We build underwater survey vehicles to order, one customer at a time.
Several customers now want a torpedo-shaped autonomous underwater vehicle that maps the seabed with synthetic aperture sonar.

1. Volume: 12 a year. Customers change payloads, so the sonar section must come off on deck without exposing dry electronics to spray.
2. Hull: 323.85 mm diameter, to lie in our 12.75 in class cradles. Overall length at most 5.8 m, mass in air at most 380 kg.
3. Depth: 600 m in sea water, sealed to IP68.
4. Energy: 26 hours at a mean load of 380 W, from a 50.4 V nominal supply that suits our chargers.
5. Speed: up to 8 knots.
6. Sonar, bought by us: on each side one receive array of 1,487 x 106 x 30 mm and one transmit array of 172 x 106 x 30 mm. They are rated for 600 m and must look out freely, 16 degrees below level. Their card stack, 121 mm across, 540 mm long and 130 W, must stay dry.
7. Lifting: by crane from above, still full of water, at 2 g. The crew may pull the nose forward with 500 N on a steadying line.
8. Recovery: on command, the vehicle offers the boat crew a 10 m line at the surface. This and the position signal must still work for an hour after main power is lost.
9. Without power it must rise by itself in sea water.
10. The crew must be able to make propeller and steering dead from outside, without opening anything.
11. Cost: at most 60,000 dollars a vehicle for the parts we make or have made, leaving out sonar, cells and instruments. At our volume we can't pay for large moulds or dies.

The designer's answer:

## What 600 metres and a crane ask

- Sea pressure at 600 m is 1,025 x 9.81 x 600 = 6.0 MPa. It closes each dry joint with up to 500 kN (6.0 x π x 162²).
- Full of water, the vehicle weighs about 400 kg. At 2 g that is 7.8 kN.
- The battery must hold 380 W x 26 h = 9.9 kWh.

## Where the sea is let in

| Choice | Taken | Also weighed | Why it loses |
|---|---|---|---|
| Sonar bay | flooded, with a small dry housing | dry hull with windows | the sea would press on each long window with 950 kN (1,487 x 106 x 6.0) |
| Battery | one module | two | 813 mm more makes 6.03 m, over the limit |
| Joints | flush band clamps | bolted outer flanges | they stand outside 323.85 mm |
| Propeller drive | direct | geared | the motor gives the torque at propeller speed, so gears only add parts |
| Fins | three | four | a fourth needs another sealed shaft and drive |

From the front come nose (200 mm), flooded sonar bay (1,960), processor module (460), battery (813), navigation (747) and tail (1,020): 5,200 mm. The pressure bulkhead belongs to the processor module, so the sonar bay comes off and leaves the electronics shut.

## A pressure hull from pipe

Standard 12 in pipe is 323.85 mm outside, which saves all outside turning. Processor and battery hulls have 10.3 mm walls. The navigation hull has 17.5 mm, for its ports.

The weakest full ring is the counterbore, 7.7 mm thick where no collar backs it: 6.0 x 162 / 7.7 = 126 MPa, against 240 MPa yield. The edges of the navigation hull's port holes see more, an estimated 210 MPa. Pipe may come with 12.5% less wall, which leaves 9.5 mm instead of 11.7 under the deepest seats and makes that about 260 MPa, over yield. So this pipe must be picked by measured wall, or the seats made shallower. The battery tube, 713 mm long, buckles elastically near 16 MPa by the usual short-tube formula. An endless tube of that wall would buckle at 5.5 MPa, so the stiff end rings matter.

## Joints that open on deck

A keyed spigot with two O-rings centres each dry joint. Two clamp halves wedge its flanges together on 10 degree flanks, with four M6 screws. On the crane, the joint behind the fore lifting band bends with about 4 kN m. That spreads the clamp with 3.0 kN (2 flanks x 4,000,000 / (π x 150²) x tan 10° x 150), shared by two screws.

In the sonar bay the upper shell is the tie. Flooded bay and nose bend its aft end with 3.4 kN m (180 kg x 19.6 x 0.95 m), so each end has two rows of 18 M5 screws.

## Thruster

Eight knots is 4.1 m/s. A 300 mm propeller of 220 mm pitch at 1,300 rpm advances 4.8 m/s, which leaves 14% slip. It needs an estimated 7.4 N m, or 1.0 kW. The frameless motor gives 8.2 N m, 23 at peak, and is bonded into a housing that the sea cools.

The shaft takes 1.9 kN from the sea (6.0 x π x 10²) and up to 0.24 kN thrust. A pair of 7204 angular-contact bearings carries both; a 6002 steadies the front. A face seal holds the sea, with a lip seal behind it.

## Three fins, three sealed shafts

Each fin turns 30 degrees either way. Its servo gives 2.2 N m, and a 3:1 gear makes about 6 N m of it. Bushes and seals take an estimated 3 N m at depth. The rest just balances 260 N at 11 mm from the shaft's axis, and the 14 N m peak covers short stalls. Only 0.1 N m is left over, on estimates, so the friction must be measured at 60 bar before release. At the fin's screw hole the 14 mm shaft sees at most about 150 MPa (260 x 60 / 107), against 350 MPa yield.

## A line for the boat crew

A foam float in the nose carries the tether, and a 13 N spring throws it out. A 15 N solenoid draws the latch pin, which needs an estimated 11 N. A motor-driven winch would add a sealed drive for one pull per mission.

## Power and wiring

Seven bought blocks of 7.2 V and 209 Ah, made of 5.5 Ah cells, give 50.4 V and 10.53 kWh. Power and data trunks run through the dry hull with M20 and M16 sockets, so they can't be crossed. Loops in the joints leave room to unplug. Moulded cables and wet connectors serve the flooded bay.

A magnet held outside the hull trips a switch that cuts thruster and fins. A separate 24 V, 2 Ah battery keeps computer, modem, antenna and latch alive. Computers, navigation sensors, motor, servos, bearings and seals are bought.

## Made by the dozen

| Pieces | Material | Process | What it asks of the shape |
|---|---|---|---|
| Dry hulls | 6061-T6 | pipe sawn, ends bored, ports milled | plain tube, seats cut into its wall |
| Housings, caps, spinner | 6061-T6 | turned, some seats milled | round shapes |
| Rings, bulkhead, clamps, array frames | 6061-T6 | routed | most cuts from two sides |
| Shells, plates, chassis | 5052-H32 | laser, rolled or folded | one thickness |
| Tail cone | A356 | sand-cast, ends bored | 16 mm wall with a thicker neck and port pads, one core |
| Propeller | A356 | investment-cast | solid hub, reamed later |
| Nose shell, fins, fairing | PA12 | powder printing | no mould |
| Shafts, hoop, lifting bands | 316 | turned; bent; rolled | bar and strip sizes |
| Fin gears | 42CrMo4 | hobbed | open tooth ends |
| Float, buoyancy and keel blocks | foam for 600 m | cut | simple blocks |

The cost aim settles the tail cone: milled from solid, most of a 324 mm billet would become chips. It also favours printed nose and fins over moulds.

## Building and service

The tail cone takes its sensors first, then the fin drives and the thruster. Each chassis is loaded on its end ring. Two are slid into their tubes and plugged before a second ring closes them; the tail's is plugged first, on coiled leads, and its ring closes the cone. The sonar bay grows upward from its lower shell. The modules are then plugged and clamped on a cradle. For new fin seals, the thruster comes off, the gear's cross pin is driven aside and the shaft comes out.

## Against the brief

| Need | Verdict |
|---|---|
| 12 a year | suits these processes |
| Sonar comes off, electronics shut | met, by the bulkhead |
| Hull 323.85 mm | met at tubes and joints as drawn, but pipe may come 2.4 mm over size, and whether the cradles take that is still to be asked; bands, hoop, fins, mast, port covers, port pads and some instruments stand proud, so cradles must sit between them |
| 5.8 m | met: 5.22 m with the hoop |
| 380 kg | met: the pieces add up to an estimated 341 kg |
| 600 m, IP68 | to be tested |
| 26 h at 380 W | to be tested: 10.53 / 0.38 = 27.7 h, before losses; 5.0 Ah cells cost less, but would give only 9.58 kWh, or 25.2 h; a discharge at sea temperature must show that 26 h remain |
| 50.4 V | met: 7 x 7.2 V; that the chargers reach its 58.8 V at full charge is still to be confirmed |
| 8 knots | to be tested |
| Sonar's view and dry stack | view met, by open facets at 16 degrees, with the steadying line taken off; the stack's dry housing to be tested at depth |
| Crane at 2 g | to be tested |
| 500 N at the nose | to be tested: the hoop, bent from 12 mm rod, sees 101 to 203 MPa, depending on how stiffly its ends hold, and yields near 350; 10 mm rod would see up to 350, and 12 mm lowers that to 203 (350 x (10 / 12)³) |
| 10 m line | to be tested |
| One hour on back-up | to be tested: 48 Wh, of which computer and modem take 23 |
| Rises without power | to be tested: about 3 kg spare |
| Stop from outside | to be tested |
| 60,000 dollars | not costed: quotes for all made parts must be added up before release; no piece needs a large mould or die, and pipe, casting, printing and one clamp half used ten times serve it |

These are my trade-offs:

- **Shell screws.** The worst one is estimated at 1.7 kN on the crane, against 3.7 kN at yield. A single row of 18 at each end would leave it 3.4 kN, which is too near yield for a hanging load. A load test must come first.
- **Tail cone.** Its counterbore also sees 126 MPa (158 at the proof pressure), while cast A356 yields near 165. That leaves 4% at proof, so test bars poured with each cone must first show its yield. Without pads, flat seats for the ports would cut the wall to about 12 mm, and the edges of its port holes would see an estimated 190, and 238 at the proof pressure. So each port has a pad 24 mm thick, centred on the wall so that it doesn't bend it. That leaves an estimated 136 MPa at the proof pressure (7.5 x 154 x 2.5 / 24, and 13% more for the load that a stiffer pad draws). Each pad is cast against a chill, because it cools later than the wall. Part of its wall lies a tenth beyond the usual feeding reach, so each casting is impregnated and proved at 75 bar.
- **Lifting.** The fore band carries almost the whole flooded vehicle, because the thin sonar shells can't take a band.
- **Buoyancy.** There is no drop weight, so a flooded module would sink the vehicle. This stays open until you tell us whether it must rise even then; if so, it needs a drop weight, and more foam to carry that. Each vehicle is trimmed in sea water: slabs come out until about 3 kg are spare. In fresh water the trim slabs come out, and foam must be added to keep about 3 kg spare.
- **Latch.** It has only about 4 N to spare. The pull it needs must be measured on a finished nose, and a stronger solenoid fitted if 11 N proves too low.

The cells must pass their cold discharge before we deliver, or you won't get your 26 hours.

design.py (build123d, millimetres) builds the pieces and their assembly, and ends with product, the parts list, where each made piece names the folder of its shop programs. Its other words: bodies: what moves as one, the first standing still; joins: how the copies of a body hold; joints: a tree, each at 0 in the pose drawn; stops: copies that meet at the end of a range; couples: gears, screws, belts and cables; springs: their two ends; cables: drawn only; order: each copy with the way it comes from, and how far; show: about six seconds of the product at work; yearly: how many are made in a year; spec: the ratings, loads, sizes and flows of such a product; drives: what moves each axis; balances: it walks, flies, swims or balances. Part 1 of 5:

FILE: design.py
"""Modular autonomous underwater vehicle of the 12.75 in class: 600 m, one battery, flooded synthetic aperture sonar."""

import math

from build123d import *


# ---------------------------------------------------------------- sizes
# Stations are measured aft from the nose tip, heights from the hull's axis, angles round the hull from starboard over the top.
HULL_D = 323.85
R = HULL_D / 2
LENGTH = 5200
AXIS_Z = 243
STARBOARD, TOP, PORT, BOTTOM = 0, 90, 180, 270
NOSE_JOINT, PAYLOAD_JOINT = 200, 2160
PROCESSOR_L, BATTERY_L, NAV_L = 460, 813, 747
BATTERY_JOINT = PAYLOAD_JOINT + PROCESSOR_L
NAV_JOINT = BATTERY_JOINT + BATTERY_L
TAIL_JOINT = NAV_JOINT + NAV_L

# ISO metric screws: coarse pitch, clearance hole, cap head, key
PITCH = {2.5: 0.45, 3: 0.5, 4: 0.7, 5: 0.8, 6: 1, 8: 1.25, 12: 1.75}
CLEAR = {2.5: 2.9, 3: 3.4, 4: 4.5, 5: 5.5, 6: 6.6, 8: 9, 12: 13.5}
HEAD = {2.5: 4.5, 3: 5.5, 4: 7, 5: 8.5, 6: 10, 8: 13}
KEY = {2.5: 2, 3: 2.5, 4: 3, 5: 4, 6: 5, 8: 6}
COUNTERSUNK = 2.24  # ISO 10642 head, in diameters
FINE = 1.5  # pitch of the hull ports
WET_D, WET_PITCH = 12.7, 1.27  # 1/2-20 UNF wet connectors

# Module joint: keyed spigot, V-flanges and a flush band clamp
CLAMP_W, CLAMP_R, CLAMP_GROOVE_R, CLAMP_GAP, CLAMP_SPLIT = 60, 147, 155, 8, 120  # bore and groove stand clear of neck and flanges, so that only the flanks bear
CLAMP_BOLT_R, CLAMP_BOLT_Z, CLAMP_SEAT, CLAMP_POCKET_D, CLAMP_THREAD, SCALLOP_D, SCALLOP_Y = 153, 22.5, 15, 11, 16, 50, 35
FLANGE_R, FLANGE_T, FLANK = 153.5, 13.4, 10
NECK_R, NECK_END, LAND = 145.5, 30.5, 50
SEAL_R, SOCKET_L, SPIGOT_L, SPIGOT_BORE_R, RING_BORE_R, RING_STEP = 138, 27, 24, 127, 134, 36
SPIGOT_GROOVES = (-10.8, -18.8)
COLLAR_R, COLLAR_L, COLLAR_SCREW_Z, COLLAR_GROOVES = 154.25, 38, 11, (21, 28.5)  # the seal bore cleans up in a pipe 2.4 over size with 12.5% less wall
SCREW_STEP, SCREW_LAND = 1.25, 16  # a collar's screws sit on a wider land, so that its O-rings pass clear of their holes
COLLAR_ANGLES = [22.5 + 45 * k for k in range(8)]
PLAY = 0.06  # a side, on spigots and collars (H8/f7)
CORD, GROOVE_W, GROOVE_DEPTH = 3.5, 5, 2.75
LEAD = 2  # lead-ins for O-rings, at 30 degrees
LEAD_R = LEAD * math.tan(math.radians(30))
RAMP_Z, RAMP = SCREW_LAND + 0.5, SCREW_STEP / math.tan(math.radians(30))  # from the screws' land down to the seal bore
EDGE = 0.5
PRESS = 0.02  # a dowel's hole is reamed this much under size
KEY_R, KEY_D, KEY_IN, KEY_HOLE_D = 146.5, 5, 7, 5.3
RING_L = LAND + COLLAR_L
DIAGONALS = (45, 135, 225, 315)
PLATE_BOLT_R, PLATE_THREAD = 142, 12.6
HULL_WALL, NAV_WALL, COUNTERBORE = 10.3, 17.5, 51  # 12 in pipe, schedules 40 and 80
SUNK = 0.3  # countersunk heads lie this far under the skin
BULKHEAD_Z, BULKHEAD_T = 20, 28

# Nose
NOSE_CROWN, NOSE_KNUCKLE, NOSE_WALL = 400, 122, 5
NOSE_END = NOSE_JOINT - NECK_END
NOSE_WEB_X, NOSE_WEB_T, NOSE_SCREW_X = 145, 8, 158
NOSE_ANGLES = (30, 150, 210, 270, 330)
HOOP_D, HOOP_BEND, HOOP_LOW, HOOP_HIGH, HOOP_FOOT = 12, 19, -58, 217, 169
HOOP_PATH = [(171, HOOP_LOW), (-14, HOOP_LOW), (13, HOOP_HIGH), (103, HOOP_HIGH), (118, HOOP_FOOT), (168, HOOP_FOOT)]
HOOP_FLAT, HOOP_THREAD, LIMITER_D, LIMITER_L = 20, 38, 10, 10
FLOAT_ANGLE, FLOAT_FLOOR, FLOAT_GAP, FLOAT_SHIFT = 110, 60, 6, 4
FLOAT_FORE, FLOAT_AFT, FLOAT_NARROW, FLOAT_WIDE, FLOAT_FLARE, FLOAT_CORNER = 14, 132, 17, 47, 75, 8
STEM_X, STEM_D, STEM_HOLE_D, STEM_FOOT, STEM_TOP, STEM_EYE_D, STEM_PLAY = 76, 12, 12.1, 28, 130, 7, 0.5
EJECTOR_D, EJECTOR_WIRE, EJECTOR_COILS, EJECTOR_L, EJECTOR_FREE = 18.5, 1.1, 24, 44, 168  # throws the float clear of its well, and is light enough for the latch to draw its pin
EJECTOR_POCKET_D, EJECTOR_BOSS_H, WELL_WALL = 20, 6, 4
TETHER_D, TETHER_X, TETHER_HOLE_D, TETHER_PIN_Z, TETHER_PIN = 4, 34, 14, 88, (5, 35, 8, 2)  # the pin through the tether's eye: diameter, length, head
LOCKER_END, LOCKER_W, LOCKER_FLOOR, LOCKER_WALL, LOCKER_MOUTH_D = 65, 90, -34, 3, 30  # holds 10 m of tether, flaked in through its mouth
LATCH_R, LATCH_D, LATCH_L, LATCH_PIN_D, LATCH_GUIDE, LATCH_STROKE, LATCH_SPARE, LATCH_BOLTS = 38, 32, 50, 5, 34, 10, 2, 20
BEACON_AT, NOSE_ANODE_AT, TETHER_AT, NOSE_SOCKET_AT = (60, 70), (0, -102), (0, -10), (-48, -18)
NOSE_FLOOD_AT, NOSE_FLOOD_D = [(-90, 10), (90, 10), (0, 102)], 50
NOSE_DRAIN_D, NOSE_VENT_ANGLE, NOSE_VENT_X, VENT_D = 20, 80, 138, 6

# Sonar module
SHELL_T = 4
SHELL_R = R - SHELL_T
FORE_LAND, AFT_LAND = 55, 90
SHELL_X = NOSE_JOINT + FORE_LAND
SHELL_L = PAYLOAD_JOINT - AFT_LAND - SHELL_X
DEPRESSION, FACET_HALF_ANGLE = 16, 23  # the arrays look this far down
FACETS = (STARBOARD - DEPRESSION, PORT + DEPRESSION)
UPPER_ARC = 180 - 2 * (FACET_HALF_ANGLE - DEPRESSION)
LOWER_ARC = 180 - 2 * (FACET_HALF_ANGLE + DEPRESSION)
ROW_SCREWS, ROW_STEP, ROW_Z = 18, 9, (10.5, 27.5)  # on the crane the module hangs from the upper shell, whose pull passes through two rows at each end
ROW_ANGLES = [TOP + ROW_STEP * (k - (ROW_SCREWS - 1) / 2) for k in range(ROW_SCREWS)]
FORE_ANGLES, RIB_ANGLES = (ROW_ANGLES, (235, 270, 305)), (250, 290)  # screws of the upper and the lower shell
AFT_ANGLES = (ROW_ANGLES, range(234, 307, 18))
SHELL_SCREW_Z, FLOOD_D, FLOOD_X = 19, 32, range(1175, 2001, 75)  # the bow drains in 10 s
BAY_FLOOD_D, BAY_FLOOD_X, BAY_FLOOD_ANGLES = 20, (340, 660, 750, 1080), (236, 304)  # beside the keel blocks
FACET_R, FRAME_W, FRAME_BACK, FRAME_SEAT, RAMP_L = 150, 121, 114, 140, 38
FRAME_SCREW_X, FRAME_SCREW_Y, FRAME_SCREW_SEAT, FRAME_POCKET_D = 22, 42, 147, 11
SHORT_ARRAY, LONG_ARRAY = (298, 470), (523, 2010)
ARRAY_W, ARRAY_T, ARRAY_CORNER, ARRAY_CLIP, ARRAY_PLAY = 106, 30, 7, 34, 1
SHORT_SCREWS, LONG_SCREWS, ARRAY_SCREW_Y = (318, 440), (610, 1050, 1490, 1900), 38
ARRAY_FIXED, ARRAY_SLOT_L = (SHORT_SCREWS[0], LONG_SCREWS[1]), 9  # an array's other screws lie in slots
SHORT_GLAND, LONG_GLAND = 384, 1965
FRAME_WINDOWS, FRAME_WINDOW_W = [(345, 415), (640, 1020), (1080, 1460), (1520, 1870), (1930, 1995)], 56
RIB_X, RIB_T, RIB_SCREW_Y, RIB_FRAME_Y, RIB_FRAME_THREAD = (700, 1119, 1440, 1820), 12, 55, 46, 11.8
DECK_H, DECK_T, DECK_W, DECK_X, DECK_L = 29, 4, 240, 297, 1731
RIB_CABLE_AT, RIB_CABLE_D = [(-92, 2), (92, 2)], 30
FOAM_L, FOAM_R, FOAM_W, FOAM_GAP, FOAM_COUNT = 428, 157, 298, 4, 4
FOAM_BOLTS, FOAM_SEAT, FOAM_POCKET_D, FOAM_HOLE_D = (94, 334), 122, 40, 7
KEEL_L, KEEL_W, KEEL_GROOVE = 406, 160, (14, 7)
BOTTLE_D, BOTTLE_WALL, BOTTLE_L, BOTTLE_H, BOTTLE_SEAL_R = 140, 8, 680, -56, 63.75
CAP_T, CAP_FLANGE_D, CAP_BOLT_R, CAP_BORE_R, CAP_PORT_R, CAP_RACK_R = 18, 168, 77, 48, 36, 54.5
CAP_PORTS, CAP_PASS_R = (90, 18, 162, 234, 306), 130
TRANSCEIVER_L, TRANSCEIVER_R, TRANSCEIVER_PLUG_H, TRANSCEIVER_PROBE_H = 540, 60.5, 8, -38
RING_EARTH_R, RING_EARTH_ANGLE, BULKHEAD_EARTH_AT, SHORT_THREAD = 146, 228, (70, -60), 9

# Module plates and chassis
PLATE_R, PLATE_T = 149, 5
TRUNK_AT, TRUNK_D = [(45, 75), (-45, 75)], (20, 16)  # power to starboard, data to port; neither plug fits the other socket
PLATE_WINDOWS = [(0, 25, 50), (-100, 15, 50), (100, 15, 50), (-42, -95, 30), (42, -95, 30)]
PROBE_AT, PROBE_W, PROBE_L, PROBE_TOP, PROBE_STAND = [(-8, -107), (8, -107)], 24, 44, -102, 4
SWITCH_AT, EARTH_AT = (0, 125), (0, 90)
CHASSIS_T, CHASSIS_BEND, CHASSIS_W, PROCESSOR_CHASSIS_W, CHASSIS_WALL, CHASSIS_H, CHASSIS_START = 2.5, 2.5, 230, 200, 45, -52.5, 8
CHASSIS_TAB_W, CHASSIS_TAB_H, CHASSIS_SCREW_Y, CHASSIS_SCREW_Z = 170, 42, (-70, 0, 70), 30
STAY_OUT, STAY_END, STAY_FOOT = 12, 19, 15  # ears on the side walls: screw and end, outward from the wall
SLOT_L, SLOT_W, SLOT_Z, SLOT_PITCH = 46, 16, 28, 58
PROCESSOR_CHASSIS_X = PAYLOAD_JOINT + BULKHEAD_Z + BULKHEAD_T
NAV_CHASSIS_X, TAIL_CHASSIS_X = NAV_JOINT + RING_L + PLATE_T, TAIL_JOINT + RING_L + PLATE_T
PROCESSOR_CHASSIS_L, NAV_CHASSIS_L, TAIL_CHASSIS_L = 310, 385, 295
TRIM_SIZE, TRIM_H, TRIM_SCREW_Y = (140, 38, 10), -75, 55  # lead slabs stack on any plate, where one clamp opens the way to them
UNIT_INSET, SOCKET_H, SOCKET_PITCH = 8, 12, 22
# bought units: place on the chassis (x, y), then length, width, height
PROCESSOR_UNITS = {"Payload computer": (115, 0, 150, 130, 70), "Storage": (255, -36, 100, 66, 40), "Network switch": (255, 36, 100, 66, 30)}
NAV_UNITS = {"Vehicle computer": (245, 0, 110, 120, 50), "Converter": (345, 0, 70, 120, 28), "Back-up battery": (115, 82, 120, 54, 40), "Shore relay": (115, -82, 70, 50, 30)}
TAIL_UNITS = {"Thruster drive": (105, 50, 120, 80, 35), "Modem electronics": (235, -38, 100, 130, 35), "Fin converter": (235, 68, 100, 66, 28)}
INERTIAL_UNIT = (0, 0, 130, 130, 110)
# the inertial unit's mount is dowelled and bolted to a flat on the Doppler log's stem
MOUNT_H, MOUNT_T, MOUNT_FLAT, MOUNT_LEG_T, MOUNT_LEG_W, MOUNT_FOOT, MOUNT_CORNER = -53, 12, 16, 16, 50, -135, 4
MOUNT_SCREW_H, MOUNT_DOWEL_H, MOUNT_DOWEL_X, DOWEL_HOLE = (-103, -117), (-91, -129), 50, (5.05, 6, 7)  # across, deep, and a slot's length
BOARD_T, BOARD_INSET, STANDOFF_L, STANDOFF_D = 1.6, 5, 10, 4.2
POWER_BOARD, FIN_BOARD = (115, 0, 130, 100), (105, -52, 110, 76)
# where the keyed sockets stand on the boards
POWER_PLUGS = {"battery": (-41, 12.5), "payload": (-52, -23), "thruster": (52, 22), "converter": (52, -14), "stop": (-30, -42), "watchdog": (30, -42)}
FIN_PLUGS = {"supply": (-46, 12), "bus": (-46, -10), "leak": (-20, -30), "servos": [(46, y) for y in (18, 0, -18)], "encoders": [(28, y) for y in (20, 0, -20)]}
PROBE_PLUG, ENCODER_PLUG = (0, 4), (0, 15)
INLET_PITCH = 10  # Mini-Fit Sr., two contacts for each pole
THRUSTER_FUSE = (4, 32)  # MAXI blade; the others are ATO, in holders with a peg
POWER_FUSES, FUSE_PEG_D = {"payload": (-35.5, -15), "converter": (20, -14.5)}, 2.4

# Battery: 7 blocks of 2S38P 21700 cells
CELL_D, CELL_PITCH, BLOCK_CELLS, BLOCK_D, BLOCK_L, BLOCK_COUNT, HOLDER_T = 21.2, 22.5, 76, 260, 74, 7, 8
ROD_R, ROD_L, RACK_STAND, RACK_R, RACK_T, SEPARATOR_T = 116, 600, 30, 148, 5, 2
SEPARATOR_R = R - HULL_WALL - 0.425  # each set is cut so far under the measured bore of its own pipe
TERMINAL_ANGLE, TERMINAL_R, TERMINAL_L, TERMINAL_W, TERMINAL_H, TERMINAL_THREAD = 20, 133, 14, 20, 18, 12  # minus at a block's front, plus at its rear
LINK_PITCH, LINK_L, LINK_T, LINK_HOLE_D, SPRING_WASHER = TERMINAL_L + SEPARATOR_T, 32, 2, 7, (14, 6.4, 1.5)
NOTCH_ANGLES, NOTCH_W, NOTCH_R = (68, 112, TERMINAL_ANGLE), 36, 131
RACK_X = BATTERY_JOINT + RING_L + PLATE_T + RACK_STAND
STACK_L = BLOCK_COUNT * (BLOCK_L + SEPARATOR_T) + SEPARATOR_T
RACK_END = RACK_X + STACK_L + 2 * RACK_T
RACK_UNITS = {"Battery manager": (0, -62, 110, 56, 20), "Contactor": (-84, 0, 48, 44, 34), "Battery fuse": (84, 0, 48, 24, 20)}
EAR, EAR_T = 6, 5.5

# Navigation module's fittings
FLAT_R = R - 5
COVER_X, COVER_L, COVER_ARC, COVER_T, COVER_CORNER, COVER_SCREW_X, COVER_SCREW_ANGLE = 3955, 226, 38, 3, 6, 95, 14
SIDE_PORT_SEAT, SIDE_PORT_SPOT_D, COVER_THREAD = R - 5.5, 26, 10.2
ANTENNA_X, ANTENNA_TOP, ANTENNA_NECK, ANTENNA_WALL = 3935, 400, 345, 3
ANTENNA_FOOT, ANTENNA_ROOT, ANTENNA_WAIST, ANTENNA_HEAD = (166, 78, 6), (130, 50), (112, 44), (168, 82)
DOPPLER_X, DOPPLER_FLANGE, DOPPLER_D = 3990, (150, 104, 12), 44
PAD_SCREW_X, PAD_SCREW_Y, PAD_THREAD, FLAT_ROOM = 64, 30, 8.3, 2
FACE_CORD, FACE_GROOVE_W, FACE_GROOVE_DEPTH, FACE_GROOVE_ROOM = 2.5, 3.4, 1.9, 10
SHORE_X, SHORE_H, SHORE_SEAT, SHORE_SPOT_D = 3775, 30, 153, 34  # the main key lies opposite
BAND_X, BAND_W, BAND_T = (2440, 3285), 50, 3
LINER_T, LINER_SQUEEZE = 3, 0.6  # at 600 m the hull's radius shrinks by 0.2
BAND_R = R + LINER_T - LINER_SQUEEZE
LUG_ANGLE, LUG_TOE, LUG_GAP, LUG_HEEL, LUG_FILLET = 16, 4, 4, BAND_R + 28, 10
LUG_BOLT_Z, LUG_BOLT_H, LUG_SEAT, LUG_POCKET_D = 13, BAND_R + 11, 16, 14.5
EYE_H, EYE_D, EYE_T = BAND_R + 48, 20, 6

# Tail: one arc from the full diameter down to the propeller's hub
TAIL_START, TAIL_ARC = 4390, 2220
CONE_X, FIN_HOUSING_X, MOTOR_HOUSING_X, TAIL_END = TAIL_JOINT + LAND, 4760, 4930, 5110
CONE_WALL, CONE_THICK_X, CONE_NECK_X, CONE_NECK_R = 16, 4600, 4650, 118
CONE_PAD = 24  # thickness round a port, centred on the wall
# hull ports: angle, station, sideways, seat's height, pad's diameter, thread
CONE_PORTS = {"Modem transducer": (BOTTOM, 4520, 0, 162.5, 50, 20), "Conductivity sensor": (TOP, 4460, 0, 165, 42, 16),
              "Vacuum valve": (PORT, 4385, 15, 165, 40, 16), "Depth sensor": (STARBOARD, 4385, -15, 165, 40, 16)}
ANODE_X, ANODE_SEAT, ANODE_D, ANODE_T, ANODE_GRIP = 4690, 136, 50, 20, 10
FIN_SPIGOT_R, CARRIER_BORE_R, CARRIER_X, GEAR_ROOM_R, MOTOR_SPIGOT_R = 121, 102, 4782, 86, 87

# Fins and their drives
FIN_X, FIN_ANGLES, FIN_TRAVEL = 4850, (TOP, TOP + 120, TOP + 240), 30
FIN_SECTIONS = [(85, 142, 23), (338, 116, 15), (345, 106, 7)]  # height, chord, thickness
FIN_PIVOT, FIN_GAP, FIN_SCREW_Z, FIN_CENTRE = 0.28, 2.5, 160, 220
FIN_SHAFT_D, FIN_SHAFT_TOP, FIN_FLAT_Z, FIN_FLAT, FIN_COLLAR_D, FIN_COLLAR_T = 14, 190, 128, 5, 20, 2.5
CARTRIDGE_SEAT, CARTRIDGE_TOP, CARTRIDGE_FOOT, CARTRIDGE_D, CARTRIDGE_FLANGE_D, CARTRIDGE_BOLT_R = 100, 107, 78, 36, 60, 24
CARTRIDGE_GROOVE, CARTRIDGE_CORD = (91.5, 2.8, 33), 2  # height, width, floor
FIN_SEALS, FIN_SEAL_W, BACK_UP_T, BACK_UP_BORE = [(20, 85.5), (22, 92.5)], 4, 2.5, 14.2  # each seal's back-up ring lies on a step of its own: bore, height
BUSH_D, BUSH_L, BUSH_FLANGE_D, BUSH_FLANGE_T = 16, 8, 22, 1
GLAND_Z, GLAND_TOP, GLAND_FLANGE_D = 99.5, 110, 28
MODULE, PINION_TEETH, WHEEL_TEETH, SECTOR_TEETH, BACKLASH = 1.25, 18, 54, 15, 0.06
CENTRES = MODULE * (PINION_TEETH + WHEEL_TEETH) / 2
SECTOR_Z, SECTOR_T, SECTOR_HUB_R, SECTOR_PIN_Z, SECTOR_WINDOW_X, SECTOR_WINDOW_D, SECTOR_FILLET = 67.8, 9, 12, 72.6, 21, 14, 1.5
SECTOR_PIN_L, SECTOR_PIN_HOLE_L = 20, 30
STOP_R, STOP_D, STOP_IN = 14.7, 4, 10  # the sector meets these pins just past the fin's travel
PINION_Z, PINION_T, PINION_HUB_D, PINION_HUB_L, PINION_PIN_D, SERVO_SHAFT_D = 67, 10, 18, 6.5, 3, 8
BRACKET_Z, BRACKET_T, BRACKET_W, BRACKET_END, FOOT_T, FOOT_TOP, FOOT_SCREW_Y, FOOT_SCREW_Z = 56, 5, 44, 16, 8, 76, 14, 69
SERVO_D, SERVO_L, SERVO_PILOT_D, SERVO_BOLT_R = 40, 43, 22, 16
CARRIER_T, CARRIER_BOLT_R, CARRIER_ANGLES, CARRIER_WAY_R, CARRIER_WAY_D, CARRIER_HOLE_D = 5, 94, (30, 150, 270), 58, 44, 50
ENCODER_SIZE, ENCODER_HOLES, ENCODER_STAND, MAGNET_D, MAGNET_T, MAGNET_IN = (28, 40), [(-10, -16), (10, 16)], 1.5, 6, 2.5, 1.5

# Thruster
STATOR_D, STATOR_L, STATOR_END, STATOR_BORE, WINDING_H, ROTOR_BORE, AIR_GAP = 115, 50, 4987, 87, 6.5, 72, 0.6
MOTOR_ROOM_R, THRUST_X, THRUST_BEARING, FRONT_BEARING, FRONT_X = 55.7, 5010, (20, 47, 14), (15, 32, 9), 4910
THRUST_END = THRUST_X + 2 * THRUST_BEARING[2]
RELIEF_D, RELIEF_L, SHAFT_WAY_D = 36, 8, 26
SEAL_X, SHAFT_SEAL, SEAL_BACK_D = 5065, (20, 28, 5), 20.4  # the lip seal is the second barrier, and the wall behind it carries its lip
FACE_SEAT, FACE_HEAD, FACE_ROOM_D, THRUST_WASHER = (35, 10), (34, 27.5), 40, (34, 4)  # diameters and lengths; face seal to EN 12756, size 20
RETAINER_D, RETAINER_BORE, RETAINER_T, RETAINER_BOLT_R, RETAINER_GAP = 76, 40, 6, 31, 0.2
RETAINER_FACE = THRUST_X + RETAINER_GAP  # the retainer bears on the outer rings alone
SHIELD_R, SHIELD_T, SHIELD_PILOT_L, SHIELD_BOSS_D, SHIELD_BOLT_R, SHIELD_WAY_R, SHIELD_WAY_D, SHIELD_FLOAT = 71, 6, 4, 44, 64.5, 43, 18, 1
SHAFT_X, SHAFT_END, SHAFT_COLLAR_D, SHAFT_COLLAR_END, HUB_BORE, HUB_X, HUB_L, HUB_SHOULDER = 4909, 5169, 25, 5044, 17, 4935, 57, (78, 3)
KEY_W, KEY_L, KEY_DEPTH, CIRCLIP_GROOVE = 5, 25, 3, (16.2, 1.1)
PROP_X, PROP_HUB_L, PROP_D, PROP_PITCH, PROP_BORE, PROP_POSE = 5112, 40, 300, 220, 16, 73
PROP_HUB_R, SPINNER_LAND, SPINNER_ARC, SPINNER_TIP_R, DRIVE_PIN_Z, DRIVE_PIN_L, PIN_SLOT = 39, 8, 44, 5, 4.5, 40, (46, 5.1, 7.5)
BLADE = [(24, 36, 12), (55, 42, 9), (90, 44, 6), (125, 36, 4), (144, 24, 2.8), (PROP_D / 2, 13, 2.2)]  # radius, chord, thickness
BLADE_PIVOT, BLADE_EDGE, BLADE_FILLET = 0.45, 1.4, 2
SPINNER_X, SPINNER_THREAD, SPANNER_HOLE = PROP_X + PROP_HUB_L, 20, (4, 6)

# ---------------------------------------------------------------- frames and features
# Round hull pieces are built about their own z, which points along the hull; their y is up.
UP = (Align.CENTER, Align.CENTER, Align.MIN)
DOWN = (Align.CENTER, Align.CENTER, Align.MAX)
FLIP = Rot(0, 180, 0)
CUT = Mode.SUBTRACT


def polar(r, angle):
    return r * math.cos(math.radians(angle)), r * math.sin(math.radians(angle))


def around(r, angles, z=0):
    return [Pos(*polar(r, angle), z) for angle in angles]


def radial(angle, r=0, z=0):
    """On a round piece: z points outward, x along the piece's axis."""
    return Plane(origin=(*polar(r, angle), z), x_dir=(0, 0, 1), z_dir=(*polar(1, angle), 0)).location


def corners(x, y, z=0):
    return [Pos(i * x, j * y, z) for i in (-1, 1) for j in (-1, 1)]


def tail_radius(x):
    return R - TAIL_ARC + math.sqrt(TAIL_ARC**2 - max(x - TAIL_START, 0) ** 2)


def flank(r):
    """Thickness of a joint's V-flange at that radius."""
    return FLANGE_T + (FLANGE_R - r) * math.tan(math.radians(FLANK))


def figure(points, plane=Plane.XY):
    """A closed outline. A third number makes the way to that point an arc of that radius, anticlockwise if positive."""
    with BuildSketch(plane) as sketch:
        with BuildLine():
            for a, b in zip(points, [*points[1:], points[0]]):
                if len(b) > 2:
                    RadiusArc(a[:2], b[:2], -b[2])
                else:
                    Line(a[:2], b)
        make_face()
    return sketch.sketch


def back(points):
    """The same way, walked from its other end."""
    return [(*p[:2], -q[2]) if len(q) > 2 else p[:2] for p, q in zip(points[::-1], [(), *points[:0:-1]])]


def chamfered(d, z0, z1, edge=EDGE):
    """A plain round profile with both edges broken; a negative edge suits a bore."""
    return [(d / 2 - edge, z0), (d / 2, z0 + abs(edge)), (d / 2, z1 - abs(edge)), (d / 2 - edge, z1)]


def turned(outside, inside=None, mode=Mode.ADD):
    """Revolves the wall between two profiles of (radius, z), both running toward +z."""
    inside = inside or [(0, p[1]) for p in (outside[0], outside[-1]) if p[0]]
    revolve(figure([*outside, *back(inside)], Plane.XZ), Axis.Z, mode=mode)


def sleeve(d, bore, z, length, mode=Mode.ADD):
    turned([(d / 2, z), (d / 2, z + length)], [(bore / 2, z), (bore / 2, z + length)], mode)


def grooves(r, places):
    for z in places:
        sleeve(2 * r + 2, 2 * (r - GROOVE_DEPTH), z, GROOVE_W, CUT)


def bore(d, depth, above=0):
    with Locations((0, 0, above)):
        Cylinder(d / 2, depth + above, align=DOWN, mode=CUT)


def drill_depth(d, thread, pitch=None):
    return thread + 1.6 * (pitch or PITCH[d])


def tapped(d, thread, above=0):
    """A blind tapped hole."""
    bore(d, thread, above)
    bore(d - PITCH[d], drill_depth(d, thread))


def countersunk(d, depth, above=1):
    """Seat and clearance hole of an ISO 10642 screw whose top lies at the origin."""
    r = COUNTERSUNK * d / 2
    with Locations((0, 0, above)):
        Cone(CLEAR[d] / 2, r + above, r + above - CLEAR[d] / 2, align=DOWN, mode=CUT)
    bore(CLEAR[d], depth)


def hexagon(across, z, height, mode=Mode.ADD):
    with BuildSketch(Plane.XY.offset(z)) as sketch:
        RegularPolygon(across / 2, 6, major_radius=False)
    extrude(sketch.sketch, height, mode=mode)


def slab(length, width, corner, z, height, mode=Mode.ADD):
    with BuildSketch(Plane.XY.offset(z)) as sketch:
        RectangleRounded(length, width, corner)
    extrude(sketch.sketch, height, mode=mode)


def airfoil(chord, thickness, pivot, plane, edge, slope=0):
    """A symmetric NACA four-digit section with a blunt trailing edge, on a chord line of that slope; the origin lies at that share of the chord."""
    shares = [1, 0.8, 0.6, 0.4, 0.25, 0.12, 0.04, 0.01]
    half = [(c * chord - pivot * chord, 5 * thickness * (0.2969 * c**0.5 - 0.126 * c - 0.3516 * c**2 + 0.2843 * c**3 - 0.1036 * c**4) + c * edge / 2) for c in shares]
    points = [(x, y + slope * x) for x, y in [*half, (-pivot * chord, 0), *[(x, -y) for x, y in half[::-1]]]]
    with BuildSketch(plane) as sketch:
        with BuildLine():
            Spline(*points)
            Line(points[-1], points[0])
        make_face()
    return sketch.sketch


def gear_outline(teeth, count=None):
    """Involute teeth of 20 degrees, one of them on +x; with count, a sector of so many."""
    pitch_r = MODULE * teeth / 2
    base_r, root_r, tip_r = pitch_r * math.cos(math.radians(20)), pitch_r - 1.25 * MODULE, pitch_r + MODULE
    involute = lambda r: math.tan(a := math.acos(min(base_r / r, 1))) - a
    half = lambda r: math.degrees((math.pi * MODULE / 2 - BACKLASH) / (2 * pitch_r) + involute(pitch_r) - involute(r))
    radii = (root_r, (max(base_r, root_r) + pitch_r) / 2, pitch_r + 0.2 * MODULE, tip_r)
    middles = [(k - (count or 0) // 2) * 360 / teeth for k in range(count or teeth)]
    with BuildSketch() as sketch:
        with BuildLine():
            for a in middles:
                Spline(*[polar(r, a - half(r)) for r in radii])
                RadiusArc(polar(tip_r, a - half(tip_r)), polar(tip_r, a + half(tip_r)), -tip_r)
                Spline(*[polar(r, a + half(r)) for r in radii[::-1]])
                if not count or a != middles[-1]:
                    RadiusArc(polar(root_r, a + half(root_r)), polar(root_r, a + 360 / teeth - half(root_r)), -root_r)
            if count:
                side = middles[-1] + 180 / teeth
                Polyline(polar(root_r, middles[-1] + half(root_r)), polar(root_r, side), (0, 0), polar(root_r, -side), polar(root_r, middles[0] - half(root_r)))
        make_face()
    return sketch.sketch


# ---------------------------------------------------------------- module joints
def collar(r, z=0):
    """A sealed collar, from its shoulder at z: the screws' land, then the O-rings' land with its lead-in."""
    r -= PLAY
    return [(r + SCREW_STEP, z), (r + SCREW_STEP, z + SCREW_LAND), (r, z + SCREW_LAND), (r, z + COLLAR_L - LEAD), (r - LEAD_R, z + COLLAR_L)]


def collar_mouth(r, depth, bore_r):
    """What takes that collar: the O-rings pass the screws' holes loose, and a ramp beyond them leads into the seal bore."""
    return [(r + SCREW_STEP + LEAD_R / 2, 0), (r + SCREW_STEP, LEAD / 2), (r + SCREW_STEP, RAMP_Z), (r, RAMP_Z + RAMP), (r, depth), (bore_r, depth)]


def mirrored(points, z=0):
    """The same profile, running forward from z."""
    return [(r, z - h) for r, h in points[::-1]]


def collar_holes(r, z, angles=COLLAR_ANGLES):
    return [radial(a, r + SCREW_STEP - PLAY, z) for a in angles]


def ring_outside(land, collar_r, spigot, end=None):
    """From the joint face (z = 0): V-flange, neck for the clamp, land, and the collar that enters the hull."""
    r, end = collar_r - PLAY, end or land + COLLAR_L
    nose = [(SEAL_R - PLAY - LEAD_R, -SPIGOT_L), (SEAL_R - PLAY, LEAD - SPIGOT_L), (SEAL_R - PLAY, 0)] if spigot else []
    flange = [(FLANGE_R - EDGE, 0), (FLANGE_R, EDGE), (FLANGE_R, FLANGE_T), (NECK_R, flank(NECK_R)), (NECK_R, NECK_END)]
    entry = collar(collar_r, land) if collar_r == COLLAR_R else [(r, land), (r, end - LEAD), (r - LEAD_R, end)]  # the flooded pieces have no seals
    return [*nose, *flange, *([(R, NECK_END), (R, land)] if land > NECK_END else []), *entry]


def socket_inside(depth, end):
    return [(SEAL_R + LEAD_R, 0), (SEAL_R, LEAD), (SEAL_R, depth), (RING_BORE_R, depth), (RING_BORE_R, end)]


def spigot_inside(end):
    return [(SPIGOT_BORE_R, -SPIGOT_L), (SPIGOT_BORE_R, RING_STEP), (RING_BORE_R, RING_STEP), (RING_BORE_R, end)]


KEY_PLACE = Pos(0, KEY_R, 0) * FLIP
COLLAR_HOLES = collar_holes(COLLAR_R, LAND + COLLAR_SCREW_Z)
COLLAR_THREAD = 15.4
PLATE_HOLES = around(PLATE_BOLT_R, DIAGONALS, RING_L)
BULKHEAD_ANODE_AT = (0, -75)
BULKHEAD_EARTH = Pos(*BULKHEAD_EARTH_AT, BULKHEAD_Z) * FLIP


def chassis_at(width):
    """Where a chassis's tab and ears are screwed, as seen along the hull."""
    return [(y, CHASSIS_H + CHASSIS_SCREW_Z) for y in (*CHASSIS_SCREW_Y, -width / 2 - STAY_OUT, width / 2 + STAY_OUT)]


def sealed_collar():
    grooves(COLLAR_R, [LAND + z for z in COLLAR_GROOVES])
    with Locations(*COLLAR_HOLES):
        tapped(6, COLLAR_THREAD)


def make_spigot_ring():
    with BuildPart() as ring:
        turned(ring_outside(LAND, COLLAR_R, True), spigot_inside(RING_L))
        grooves(SEAL_R, SPIGOT_GROOVES)
        sealed_collar()
        with Locations(*PLATE_HOLES):
            tapped(6, PLATE_THREAD)
        with Locations(KEY_PLACE):
            bore(KEY_D - PRESS, KEY_IN)
    return ring.part


def make_socket_ring():
    with BuildPart() as ring:
        turned(ring_outside(LAND, COLLAR_R, False), socket_inside(SOCKET_L, RING_L))
        sealed_collar()
        with Locations(*PLATE_HOLES):
            tapped(6, PLATE_THREAD)
        with Locations(KEY_PLACE):
            bore(KEY_HOLE_D, KEY_IN)
    return ring.part


def make_pressure_bulkhead():
    dry = BULKHEAD_Z + BULKHEAD_T
    with BuildPart() as bulkhead:
        turned(ring_outside(LAND, COLLAR_R, True), [(SPIGOT_BORE_R, -SPIGOT_L), (SPIGOT_BORE_R, BULKHEAD_Z), (0, BULKHEAD_Z), (0, dry), (RING_BORE_R, dry), (RING_BORE_R, RING_L)])
        grooves(SEAL_R, SPIGOT_GROOVES)
        sealed_collar()
        with Locations(KEY_PLACE):
            bore(KEY_D - PRESS, KEY_IN)
        with Locations(*[Pos(*at, BULKHEAD_Z) * FLIP for at in TRUNK_AT]):  # the two payload connections
            bore(WET_D, BULKHEAD_T)
        with Locations(Pos(*BULKHEAD_ANODE_AT, BULKHEAD_Z) * FLIP):
            tapped(6, 12)
        with Locations(*[Pos(*at, dry) for at in chassis_at(PROCESSOR_CHASSIS_W)], BULKHEAD_EARTH):
            tapped(5, SHORT_THREAD)
    return bulkhead.part


CLAMP_BOLTS = [Pos(CLAMP_BOLT_R, CLAMP_SEAT, z) * Rot(-90, 0, 0) for z in (-CLAMP_BOLT_Z, CLAMP_BOLT_Z)]
CLAMP_NUTS = [Pos(-CLAMP_BOLT_R, CLAMP_GAP / 2, z) * Rot(90, 0, 0) for z in (-CLAMP_BOLT_Z, CLAMP_BOLT_Z)]


def make_clamp_half():
    """Two of these, end to end, wedge the V-flanges of a joint together."""
    half = CLAMP_W / 2
    groove = [(CLAMP_R, -flank(CLAMP_R)), (CLAMP_GROOVE_R, -flank(CLAMP_GROOVE_R)), (CLAMP_GROOVE_R, flank(CLAMP_GROOVE_R)), (CLAMP_R, flank(CLAMP_R))]
    with BuildPart() as clamp:
        turned([(R - EDGE, -half), (R, EDGE - half), (R, half - EDGE), (R - EDGE, half)], [(CLAMP_R, -half), *groove, (CLAMP_R, half)])
        split(bisect_by=Plane.ZX.offset(CLAMP_GAP / 2))
        with Locations(*CLAMP_BOLTS):
            bore(CLEAR[6], CLAMP_SEAT)
            Cylinder(CLAMP_POCKET_D / 2, CLAMP_W, align=UP, mode=CUT)
        with Locations(*[(CLAMP_BOLT_R + SCALLOP_D / 2, SCALLOP_Y, z) for z in (-CLAMP_BOLT_Z, CLAMP_BOLT_Z)]):  # opens the pockets to the outside
            Cylinder(SCALLOP_D / 2, CLAMP_POCKET_D, mode=CUT)
            Box(SCALLOP_D, SCALLOP_D, CLAMP_POCKET_D, align=(Align.CENTER, Align.MIN, Align.CENTER), mode=CUT)
        with Locations(*CLAMP_NUTS):
            tapped(6, CLAMP_THREAD)
    return clamp.part


# ---------------------------------------------------------------- nose
KNUCKLE_X = NOSE_CROWN - math.sqrt((NOSE_CROWN - NOSE_KNUCKLE) ** 2 - (R - NOSE_KNUCKLE) ** 2)
FLOAT_PLACE = radial(FLOAT_ANGLE)
LATCH_AT = polar(LATCH_R, FLOAT_ANGLE)
LATCH_HOLES = [(LATCH_AT[0] + side * LATCH_BOLTS / 2, LATCH_AT[1]) for side in (-1, 1)]
HOOP_PAD = HOOP_FOOT - 0.2 * HOOP_D
FLOAT_SLANT = math.atan2(FLOAT_WIDE - FLOAT_NARROW, FLOAT_FLARE - FLOAT_FORE)
FLOAT_FLANK = FLOAT_NARROW * math.cos(FLOAT_SLANT) + (TETHER_X - FLOAT_FORE) * math.sin(FLOAT_SLANT)
TETHER_PIN_PLACE = Pos(TETHER_X, 0, TETHER_PIN_Z) * Rot(0, 0, -math.degrees(FLOAT_SLANT)) * Rot(90, 0, 0) * Pos(0, 0, FLOAT_FLANK)  # its head shows in the port groove
TETHER_HOLE_L = TETHER_PIN_Z + 2 * TETHER_D - FLOAT_FLOOR
LOCKER_H = FLOAT_FLOOR - WELL_WALL - LOCKER_FLOOR
LOCKER_OUTLET = FLOAT_PLACE * Pos(LOCKER_END, 0, LOCKER_FLOOR + 12) * Rot(0, -90, 0)


def nose_profile(inset=0):
    """A shallow crown, a wide knuckle and a short cylinder."""
    crown, knuckle, share = NOSE_CROWN - inset, NOSE_KNUCKLE - inset, (NOSE_CROWN - inset) / (NOSE_CROWN - NOSE_KNUCKLE)
    return [(0, inset), ((R - NOSE_KNUCKLE) * share, NOSE_CROWN - (NOSE_CROWN - KNUCKLE_X) * share, crown), (R - inset, KNUCKLE_X, knuckle), (R - inset, NOSE_END)]


def float_outline(grow=0):
    half = [(FLOAT_FORE, FLOAT_NARROW), (FLOAT_FLARE, FLOAT_WIDE), (FLOAT_AFT, FLOAT_WIDE)]
    with BuildSketch() as sketch:
        Polygon(*[(x, -y) for x, y in half], *half[::-1], align=None)
        fillet([v for v in sketch.vertices() if abs(v.X - FLOAT_FLARE) < 1], 150)
        fillet([v for v in sketch.vertices() if min(abs(v.X - FLOAT_FORE), abs(v.X - FLOAT_AFT)) < 1], FLOAT_CORNER)
        if grow:
            offset(amount=grow)
    return sketch.sketch


def make_nose_shell():
    well = FLOAT_PLACE * Pos(0, -FLOAT_SHIFT, FLOAT_FLOOR)
    with BuildPart() as shell:
        turned(nose_profile(), nose_profile(NOSE_WALL))
        with BuildPart() as lining:  # walls and floor of the float's well
            turned(nose_profile(NOSE_WALL / 2))
            extrude(well * Pos(0, 0, -WELL_WALL) * float_outline(FLOAT_GAP + WELL_WALL), R, mode=Mode.INTERSECT)
        with BuildPart() as locker:  # under the well
            with Locations(FLOAT_PLACE * Pos(0, 0, LOCKER_FLOOR - LOCKER_WALL)):
                Box(2 * (LOCKER_END + LOCKER_WALL), LOCKER_W + 2 * LOCKER_WALL, LOCKER_H + 2 * LOCKER_WALL, align=UP)
            with Locations(FLOAT_PLACE * Pos(0, 0, LOCKER_FLOOR)):
                Box(2 * LOCKER_END, LOCKER_W, LOCKER_H, align=UP, mode=CUT)
            turned(nose_profile(NOSE_WALL / 2), mode=Mode.INTERSECT)
        extrude(well * float_outline(FLOAT_GAP), R, mode=CUT)
        with Locations(FLOAT_PLACE * Pos(STEM_X, 0, FLOAT_FLOOR)):  # guides the stem, and keeps the ejector spring by its end coil
            Cylinder(EJECTOR_D / 2 - EJECTOR_WIRE, EJECTOR_BOSS_H, align=UP)
            bore(STEM_D + 1, WELL_WALL + 1, EJECTOR_BOSS_H)
        with Locations(FLOAT_PLACE * Pos(TETHER_X, 0, FLOAT_FLOOR)):  # the locker's mouth, flared for the running tether
            bore(LOCKER_MOUTH_D, WELL_WALL)
            Cone(LOCKER_MOUTH_D / 2, LOCKER_MOUTH_D / 2 + 1, 1, align=DOWN, mode=CUT)
        with Locations(LOCKER_OUTLET):  # the tether's fast end leaves here, and the water
            bore(2 * TETHER_D, LOCKER_WALL)
        with Locations(radial(TOP, HOOP_PAD, NOSE_SCREW_X)):  # under the hoop's foot
            Box(HOOP_FLAT, 2 * HOOP_D, HOOP_PAD - R + NOSE_WALL / 2, align=DOWN)
            bore(LIMITER_D + 0.2, LIMITER_L + 1)
        with BuildSketch(Plane.XY.offset(-1)):  # the hoop's lower leg passes here
            with Locations((0, HOOP_LOW + 5)):
                SlotCenterToCenter(10, HOOP_D + 1, rotation=90)
        extrude(amount=16, mode=CUT)
        with Locations(*[radial(a, R - SUNK, NOSE_SCREW_X) for a in NOSE_ANGLES]):
            countersunk(5, 8)
        with Locations(radial(BOTTOM, R, KNUCKLE_X + 8)):
            bore(NOSE_DRAIN_D, 8, 1)
        with Locations(radial(NOSE_VENT_ANGLE, R, NOSE_VENT_X)):
            bore(VENT_D, 8, 1)
    return shell.part


NOSE_FRAME_L = NOSE_JOINT - NOSE_WEB_X
NOSE_COLLAR_R = R - NOSE_WALL - 0.25  # the printed shell wants more play than a machined bore
NOSE_FRAME_HOLES = [radial(a, NOSE_COLLAR_R - PLAY, NOSE_JOINT - NOSE_SCREW_X) for a in (TOP, *NOSE_ANGLES)]
SHELL_THREAD = 13.6
# holes in the web, as seen from ahead
NOSE_WEB_PLAIN = [*[(-x, y, CLEAR[4]) for x, y in LATCH_HOLES], (0, HOOP_LOW, CLEAR[HOOP_D]), (*TETHER_AT, 6.6)]
NOSE_WEB_TAPPED = [(-BEACON_AT[0], BEACON_AT[1], 8), (*NOSE_ANODE_AT, 6), (-NOSE_SOCKET_AT[0], NOSE_SOCKET_AT[1], WET_D)]


def make_nose_frame():
    web = NOSE_FRAME_L - NOSE_WEB_T
    with BuildPart() as frame:
        turned(ring_outside(NECK_END, NOSE_COLLAR_R, False, NOSE_FRAME_L), [(SEAL_R + LEAD_R, 0), (SEAL_R, LEAD), (SEAL_R, web), (0, web), (0, NOSE_FRAME_L)])
        with Locations(*NOSE_FRAME_HOLES):
            tapped(5, SHELL_THREAD)
        with Locations(KEY_PLACE):
            bore(KEY_HOLE_D, KEY_IN)
        for x, y, d in [*NOSE_WEB_PLAIN, *NOSE_WEB_TAPPED, *[(*at, NOSE_FLOOD_D) for at in NOSE_FLOOD_AT]]:
            with Locations((x, y, NOSE_FRAME_L)):
                bore(d, NOSE_WEB_T)
    return frame.part


def make_hoop():
    """Bent from strain-hardened rod (C700)."""
    foot, thick = HOOP_PATH[-1][0], 0.4 * HOOP_D
    neck = foot - HOOP_FLAT - 1.2 * HOOP_D
    with BuildPart() as hoop:
        with BuildLine(Plane.XZ) as path:
            FilletPolyline(*HOOP_PATH[:-1], (neck, HOOP_FOOT), radius=HOOP_BEND)
        with BuildSketch(Plane((HOOP_PATH[0][0], 0, HOOP_LOW), z_dir=(-1, 0, 0))):
            Circle(HOOP_D / 2)
        sweep(path=path.line)
        with BuildSketch(Plane.YZ.offset(neck)), Locations((0, HOOP_FOOT)):
            Circle(HOOP_D / 2)
        with BuildSketch(Plane.YZ.offset(foot - HOOP_FLAT)) as flat, Locations((0, HOOP_FOOT)):
            Rectangle(1.96 * HOOP_D, thick)
        loft()
        extrude(flat.sketch, HOOP_FLAT)  # the end is hammered flat
        with Locations((NOSE_SCREW_X, 0, HOOP_FOOT + thick)):
            bore(CLEAR[5], 2 * thick)
    return hoop.part


def make_float():
    with BuildPart() as cap:
        revolve(figure([*[(p[1], p[0], *[-r for r in p[2:]]) for p in nose_profile()], (NOSE_END, 0)]), Axis.X)
        extrude(Pos(0, 0, FLOAT_FLOOR) * float_outline(), R, mode=Mode.INTERSECT)
        with Locations(Pos(STEM_X, 0, FLOAT_FLOOR) * FLIP):
            bore(STEM_HOLE_D, STEM_TOP - FLOAT_FLOOR)
            bore(EJECTOR_POCKET_D, EJECTOR_L)
        with Locations(Pos(TETHER_X, 0, FLOAT_FLOOR) * FLIP):
            bore(TETHER_HOLE_D, TETHER_HOLE_L)
        with Locations(TETHER_PIN_PLACE):
            bore(TETHER_PIN[0] + 0.1, TETHER_PIN[1] + 1, 1)
    return cap.part


STEM_OUTSIDE = chamfered(STEM_D, STEM_FOOT, STEM_TOP, 1)
STEM_EYE = radial(0, STEM_D / 2, LATCH_R + (STEM_EYE_D - LATCH_PIN_D) / 2 - STEM_PLAY)  # the spring draws its lower edge up against the latch's pin


def make_float_stem():
    with BuildPart() as stem:
        turned(STEM_OUTSIDE)
        with Locations(STEM_EYE):
            bore(STEM_EYE_D, STEM_D)
    return stem.part


def make_float_spring():
    return make_sleeve(EJECTOR_D, EJECTOR_D - 2 * EJECTOR_WIRE, EJECTOR_L)


# ---------------------------------------------------------------- sonar module
def shell_holes(land, angles):
    return [radial(a, SHELL_R - PLAY, land + z) for row, stations in zip(angles, (ROW_Z, (SHELL_SCREW_Z,))) for z in stations for a in row]


def frame_holes(land):
    return [radial(a, FRAME_SEAT, land + FRAME_SCREW_X) * Pos(0, side * FRAME_SCREW_Y) for a in FACETS for side in (-1, 1)]


def payload_collar(land, angles):
    with Locations(*[radial(a, FRAME_SEAT, land) for a in FACETS]):  # seats of the array frames
        Box(COLLAR_L, R, R, align=(Align.MIN, Align.CENTER, Align.MIN), mode=CUT)
    with Locations(*shell_holes(land, angles)):
        tapped(5, SHELL_THREAD)
    with Locations(*frame_holes(land)):
        bore(6, 20)


def make_payload_fore_ring():
    with BuildPart() as ring:
        turned(ring_outside(FORE_LAND, SHELL_R, True), spigot_inside(FORE_LAND + COLLAR_L))
        payload_collar(FORE_LAND, FORE_ANGLES)
        with Locations(KEY_PLACE):
            bore(KEY_D - PRESS, KEY_IN)
    return ring.part


AFT_SOCKET_L = 64
RING_EARTH = Pos(*polar(RING_EARTH_R, RING_EARTH_ANGLE), AFT_LAND + COLLAR_L)


def make_payload_aft_ring():
    with BuildPart() as ring:
        turned(ring_outside(AFT_LAND, SHELL_R, False), socket_inside(AFT_SOCKET_L, AFT_LAND + COLLAR_L))
        payload_collar(AFT_LAND, AFT_ANGLES)
        with Locations(RING_EARTH):
            tapped(5, SHORT_THREAD)
        with Locations(KEY_PLACE):
            bore(KEY_HOLE_D, KEY_IN)
    return ring.part


SHELL_ENDS = (SHELL_SCREW_Z, SHELL_L - SHELL_SCREW_Z)
UPPER_SCREWS = [(a, z) for inset in ROW_Z for z in (inset, SHELL_L - inset) for a in ROW_ANGLES]
LOWER_ENDS = [(a, z) for z, (_, row) in zip(SHELL_ENDS, (FORE_ANGLES, AFT_ANGLES)) for a in row]
LOWER_SCREWS = [*LOWER_ENDS, *[(a, x + RIB_T / 2 - SHELL_X) for x in RIB_X for a in RIB_ANGLES]]
FOAM_X = [DECK_X + 3 + k * (FOAM_L + FOAM_GAP) for k in range(FOAM_COUNT)]
# openings: angle, station, diameter; the air leaves at the crown, from both ends of the foam and from each of its pockets
VENTS = [(TOP, x, VENT_D) for x in (FOAM_X[0] - FOAM_GAP, *[x + bolt for x in FOAM_X for bolt in FOAM_BOLTS], FOAM_X[-1] + FOAM_L + FOAM_GAP)]
FLOODS = [*[(BOTTOM, x, FLOOD_D) for x in FLOOD_X], *[(a, x, BAY_FLOOD_D) for x in BAY_FLOOD_X for a in BAY_FLOOD_ANGLES]]


def arch_section(middle, arc, r, t):
    a, b = middle - arc / 2, middle + arc / 2
    return figure([polar(r + t, a), (*polar(r + t, b), r + t), polar(r, b), (*polar(r, a), -r)])


def shell(middle, arc, screws, openings):
    with BuildPart() as cover:
        extrude(arch_section(middle, arc, SHELL_R, SHELL_T), SHELL_L, dir=(0, 0, 1))
        with Locations(*[radial(a, R - SUNK, z) for a, z in screws]):
            countersunk(5, 8)
        for angle, x, d in openings:
            with Locations(radial(angle, R, x - SHELL_X)):
                bore(d, 8, 1)
    return cover.part


def make_upper_shell():
    return shell(TOP, UPPER_ARC, UPPER_SCREWS, VENTS)

def make_lower_shell():
    return shell(BOTTOM, LOWER_ARC, LOWER_SCREWS, FLOODS)


def array_outline(span, up=0, grow=0):
    """An array's face, along the sonar module; with up (+1 or -1, the sign of y that is up) its lower rear corner is clipped."""
    with BuildSketch() as sketch:
        with Locations((sum(span) / 2 - SHELL_X, 0)):
            Rectangle(span[1] - span[0] + 2 * grow, ARRAY_W + 2 * grow)
        sharp = sketch.vertices().sort_by(lambda v: v.X - up * v.Y)
        for corner in sharp:
            fillet(sketch.vertices().sort_by_distance(corner)[0], (ARRAY_CLIP if up and corner is sharp[-1] else ARRAY_CORNER) + grow)
    return sketch.sketch


def array_screws(stations):
    return [Pos(x - SHELL_X, side * ARRAY_SCREW_Y, 0) for x in stations for side in (-1, 1)]


FRAME_SCREWS = [Pos(x, side * FRAME_SCREW_Y, FRAME_SCREW_SEAT) for x in (FRAME_SCREW_X, SHELL_L - FRAME_SCREW_X) for side in (-1, 1)]
FRAME_REBATE = COLLAR_L + 0.5
FRAME_RIB_SCREWS = [Pos(x + RIB_T / 2 - SHELL_X, side * RIB_FRAME_Y, FACET_R - ARRAY_T - SUNK) for x in RIB_X for side in (-1, 1)]  # under the long array
ARRAY_SLOTS = array_screws([x for x in SHORT_SCREWS + LONG_SCREWS if x not in ARRAY_FIXED])


def array_frame(up):
    """The flat facet on the sonar module's side: x runs aft, z outward from the hull's axis."""
    with BuildPart() as frame:
        side = [(0, FRAME_SEAT), (FRAME_REBATE, FRAME_SEAT), (FRAME_REBATE, FRAME_BACK)], [(RAMP_L, FACET_R), (0, R)]
        lower, upper = ([*half, *[(SHELL_L - x, z) for x, z in half[::-1]]] for half in (side[0], side[1][::-1]))
        extrude(figure([*lower, *upper[::-1]], Plane.XZ), FRAME_W / 2, both=True)
        with Locations(Rot(0, 90, 0)):  # the ramps run out into the hull's round
            Cylinder(R, SHELL_L, align=UP, mode=Mode.INTERSECT)
        for span, clip in ((SHORT_ARRAY, up), (LONG_ARRAY, 0)):
            extrude(Pos(0, 0, FACET_R) * array_outline(span, clip, ARRAY_PLAY), -ARRAY_T, mode=CUT)
        with BuildSketch(Plane.XY.offset(FRAME_BACK)):
            for a, b in FRAME_WINDOWS:
                with Locations(((a + b) / 2 - SHELL_X, 0)):
                    RectangleRounded(b - a, FRAME_WINDOW_W, 12)
        extrude(amount=FACET_R - FRAME_BACK, mode=CUT)
        with BuildSketch(Plane.XY.offset(FRAME_BACK)):
            with Locations(*array_screws(ARRAY_FIXED)):
                Circle(CLEAR[5] / 2)
            with Locations(*ARRAY_SLOTS):
                SlotOverall(ARRAY_SLOT_L, CLEAR[5])
        extrude(amount=FACET_R - FRAME_BACK, mode=CUT)
        with Locations(*FRAME_SCREWS):
            bore(CLEAR[6], 10)
            Cylinder(FRAME_POCKET_D / 2, 20, align=UP, mode=CUT)
        with Locations(*FRAME_RIB_SCREWS):
            countersunk(5, 8, SUNK)
    return frame.part


def make_port_array_frame():
    return array_frame(1)


def make_starboard_array_frame():
    return array_frame(-1)


def rib_outline():
    with BuildSketch() as sketch:
        Circle(SHELL_R)
        with Locations((0, DECK_H)):
            Rectangle(HULL_D, R, align=(Align.CENTER, Align.MIN), mode=CUT)
        for angle in FACETS:  # the array frames lie against these flats
            with Locations(Rot(0, 0, angle) * Pos(FRAME_BACK, 0)):
                Rectangle(R, HULL_D, align=(Align.MIN, Align.CENTER), mode=CUT)
    return sketch.sketch


RIB_BORE_D = BOTTLE_D + 0.8
RIB_SHELL_HOLES = [radial(a, SHELL_R, RIB_T / 2) for a in RIB_ANGLES]
RIB_DECK_HOLES = [Pos(side * RIB_SCREW_Y, DECK_H, RIB_T / 2) * Rot(-90, 0, 0) for side in (-1, 1)]
RIB_CAP_HOLES = [Pos(0, BOTTLE_H, RIB_T) * p for p in around(CAP_BOLT_R, DIAGONALS)]
RIB_FRAME_HOLES = [radial(a, FRAME_BACK, RIB_T / 2) * Pos(0, side * RIB_FRAME_Y) for a in FACETS for side in (-1, 1)]


def make_rib():
    with BuildPart() as rib:
        extrude(rib_outline(), RIB_T)
        with Locations((0, BOTTLE_H, RIB_T)):
            bore(RIB_BORE_D, RIB_T)
        with Locations(*[(*at, RIB_T) for at in RIB_CABLE_AT]):
            bore(RIB_CABLE_D, RIB_T)
        with Locations(*RIB_SHELL_HOLES):
            tapped(5, SHELL_THREAD)
        with Locations(*RIB_FRAME_HOLES):
            tapped(5, RIB_FRAME_THREAD)
        with Locations(*RIB_DECK_HOLES):
            tapped(4, 9.2)
        with Locations(*RIB_CAP_HOLES):
            bore(5, RIB_T)
    return rib.part


DECK_SCREWS = [(x + RIB_T / 2 - DECK_X, side * RIB_SCREW_Y) for x in RIB_X for side in (-1, 1)]
DECK_NUTS = [(x + bolt - DECK_X, 0) for x in FOAM_X for bolt in FOAM_BOLTS]
CLINCH_HOLE_D = 8.7


def make_payload_deck():
    with BuildPart() as deck:
        with BuildSketch():
            RectangleRounded(DECK_L, DECK_W, 6, align=(Align.MIN, Align.CENTER))
            with Locations((DECK_L / 2, 0)), GridLocations(140, 175, 12, 2):  # flood and lightening slots
                SlotOverall(100, 30, mode=CUT)
            with Locations(*DECK_NUTS):
                Circle(CLINCH_HOLE_D / 2, mode=CUT)
        extrude(amount=DECK_T)
        with Locations(*[(*at, DECK_T) for at in DECK_SCREWS]):
            countersunk(4, DECK_T)
    return deck.part


FOAM_FOOT = DECK_H + DECK_T


def make_buoyancy_block():
    shoulder = math.sqrt(FOAM_R**2 - (FOAM_W / 2) ** 2)
    with BuildPart() as block:
        extrude(figure([(-FOAM_W / 2, FOAM_FOOT), (FOAM_W / 2, FOAM_FOOT), (FOAM_W / 2, shoulder), (-FOAM_W / 2, shoulder, FOAM_R)], Plane.YZ), FOAM_L)
        with Locations(*[(x, 0, FOAM_SEAT) for x in FOAM_BOLTS]):
            bore(FOAM_HOLE_D, FOAM_R)
            Cylinder(FOAM_POCKET_D / 2, FOAM_R, align=UP, mode=CUT)
    return block.part


def make_keel_block():
    foot = -math.sqrt(SHELL_R**2 - (KEEL_W / 2) ** 2)
    with BuildPart() as block:
        extrude(figure([(KEEL_W / 2, DECK_H), (-KEEL_W / 2, DECK_H), (-KEEL_W / 2, foot), (KEEL_W / 2, foot, SHELL_R)], Plane.YZ), KEEL_L, dir=(1, 0, 0))
        with Locations((0, 0, DECK_H)):  # clears the deck's nuts
            Box(KEEL_L, *KEEL_GROOVE, align=(Align.MIN, Align.CENTER, Align.MAX), mode=CUT)
    return block.part


def tube_inside(length, bore_r, seal_r, depth):
    mouth = collar_mouth(seal_r, depth, bore_r)
    return [*mouth, *mirrored(mouth, length)]


def tube_screws(length, r, angles=COLLAR_ANGLES):
    return [radial(a, r - SUNK, z) for z in (COLLAR_SCREW_Z, length - COLLAR_SCREW_Z) for a in angles]


def make_sonar_housing():
    with BuildPart() as tube:
        turned([(BOTTLE_D / 2, 0), (BOTTLE_D / 2, BOTTLE_L)], tube_inside(BOTTLE_L, BOTTLE_D / 2 - BOTTLE_WALL, BOTTLE_SEAL_R, COLLAR_L + 2))
        with Locations(*tube_screws(BOTTLE_L, BOTTLE_D / 2, DIAGONALS)):
            countersunk(5, 8)
    return tube.part


def cap_outside(d):
    return [(d / 2 - 1, -CAP_T), (d / 2, 1 - CAP_T), (d / 2, 0), *collar(BOTTLE_SEAL_R)]


CAP_HOLES = collar_holes(BOTTLE_SEAL_R, COLLAR_SCREW_Z, DIAGONALS)
CAP_THREAD = 12.6
CAP_RACK_HOLES = around(CAP_RACK_R, DIAGONALS, COLLAR_L)


def cap_body(d):
    turned(cap_outside(d), [(0, -CAP_T), (0, 0), (CAP_BORE_R, 0), (CAP_BORE_R, COLLAR_L)])
    grooves(BOTTLE_SEAL_R, COLLAR_GROOVES)
    with Locations(*CAP_HOLES):
        tapped(5, CAP_THREAD)


def make_sonar_fore_cap():
    with BuildPart() as cap:
        cap_body(BOTTLE_D)
        bore(16, CAP_T)  # vacuum valve
        with Locations(*CAP_RACK_HOLES):
            tapped(4, 8.2)
    return cap.part
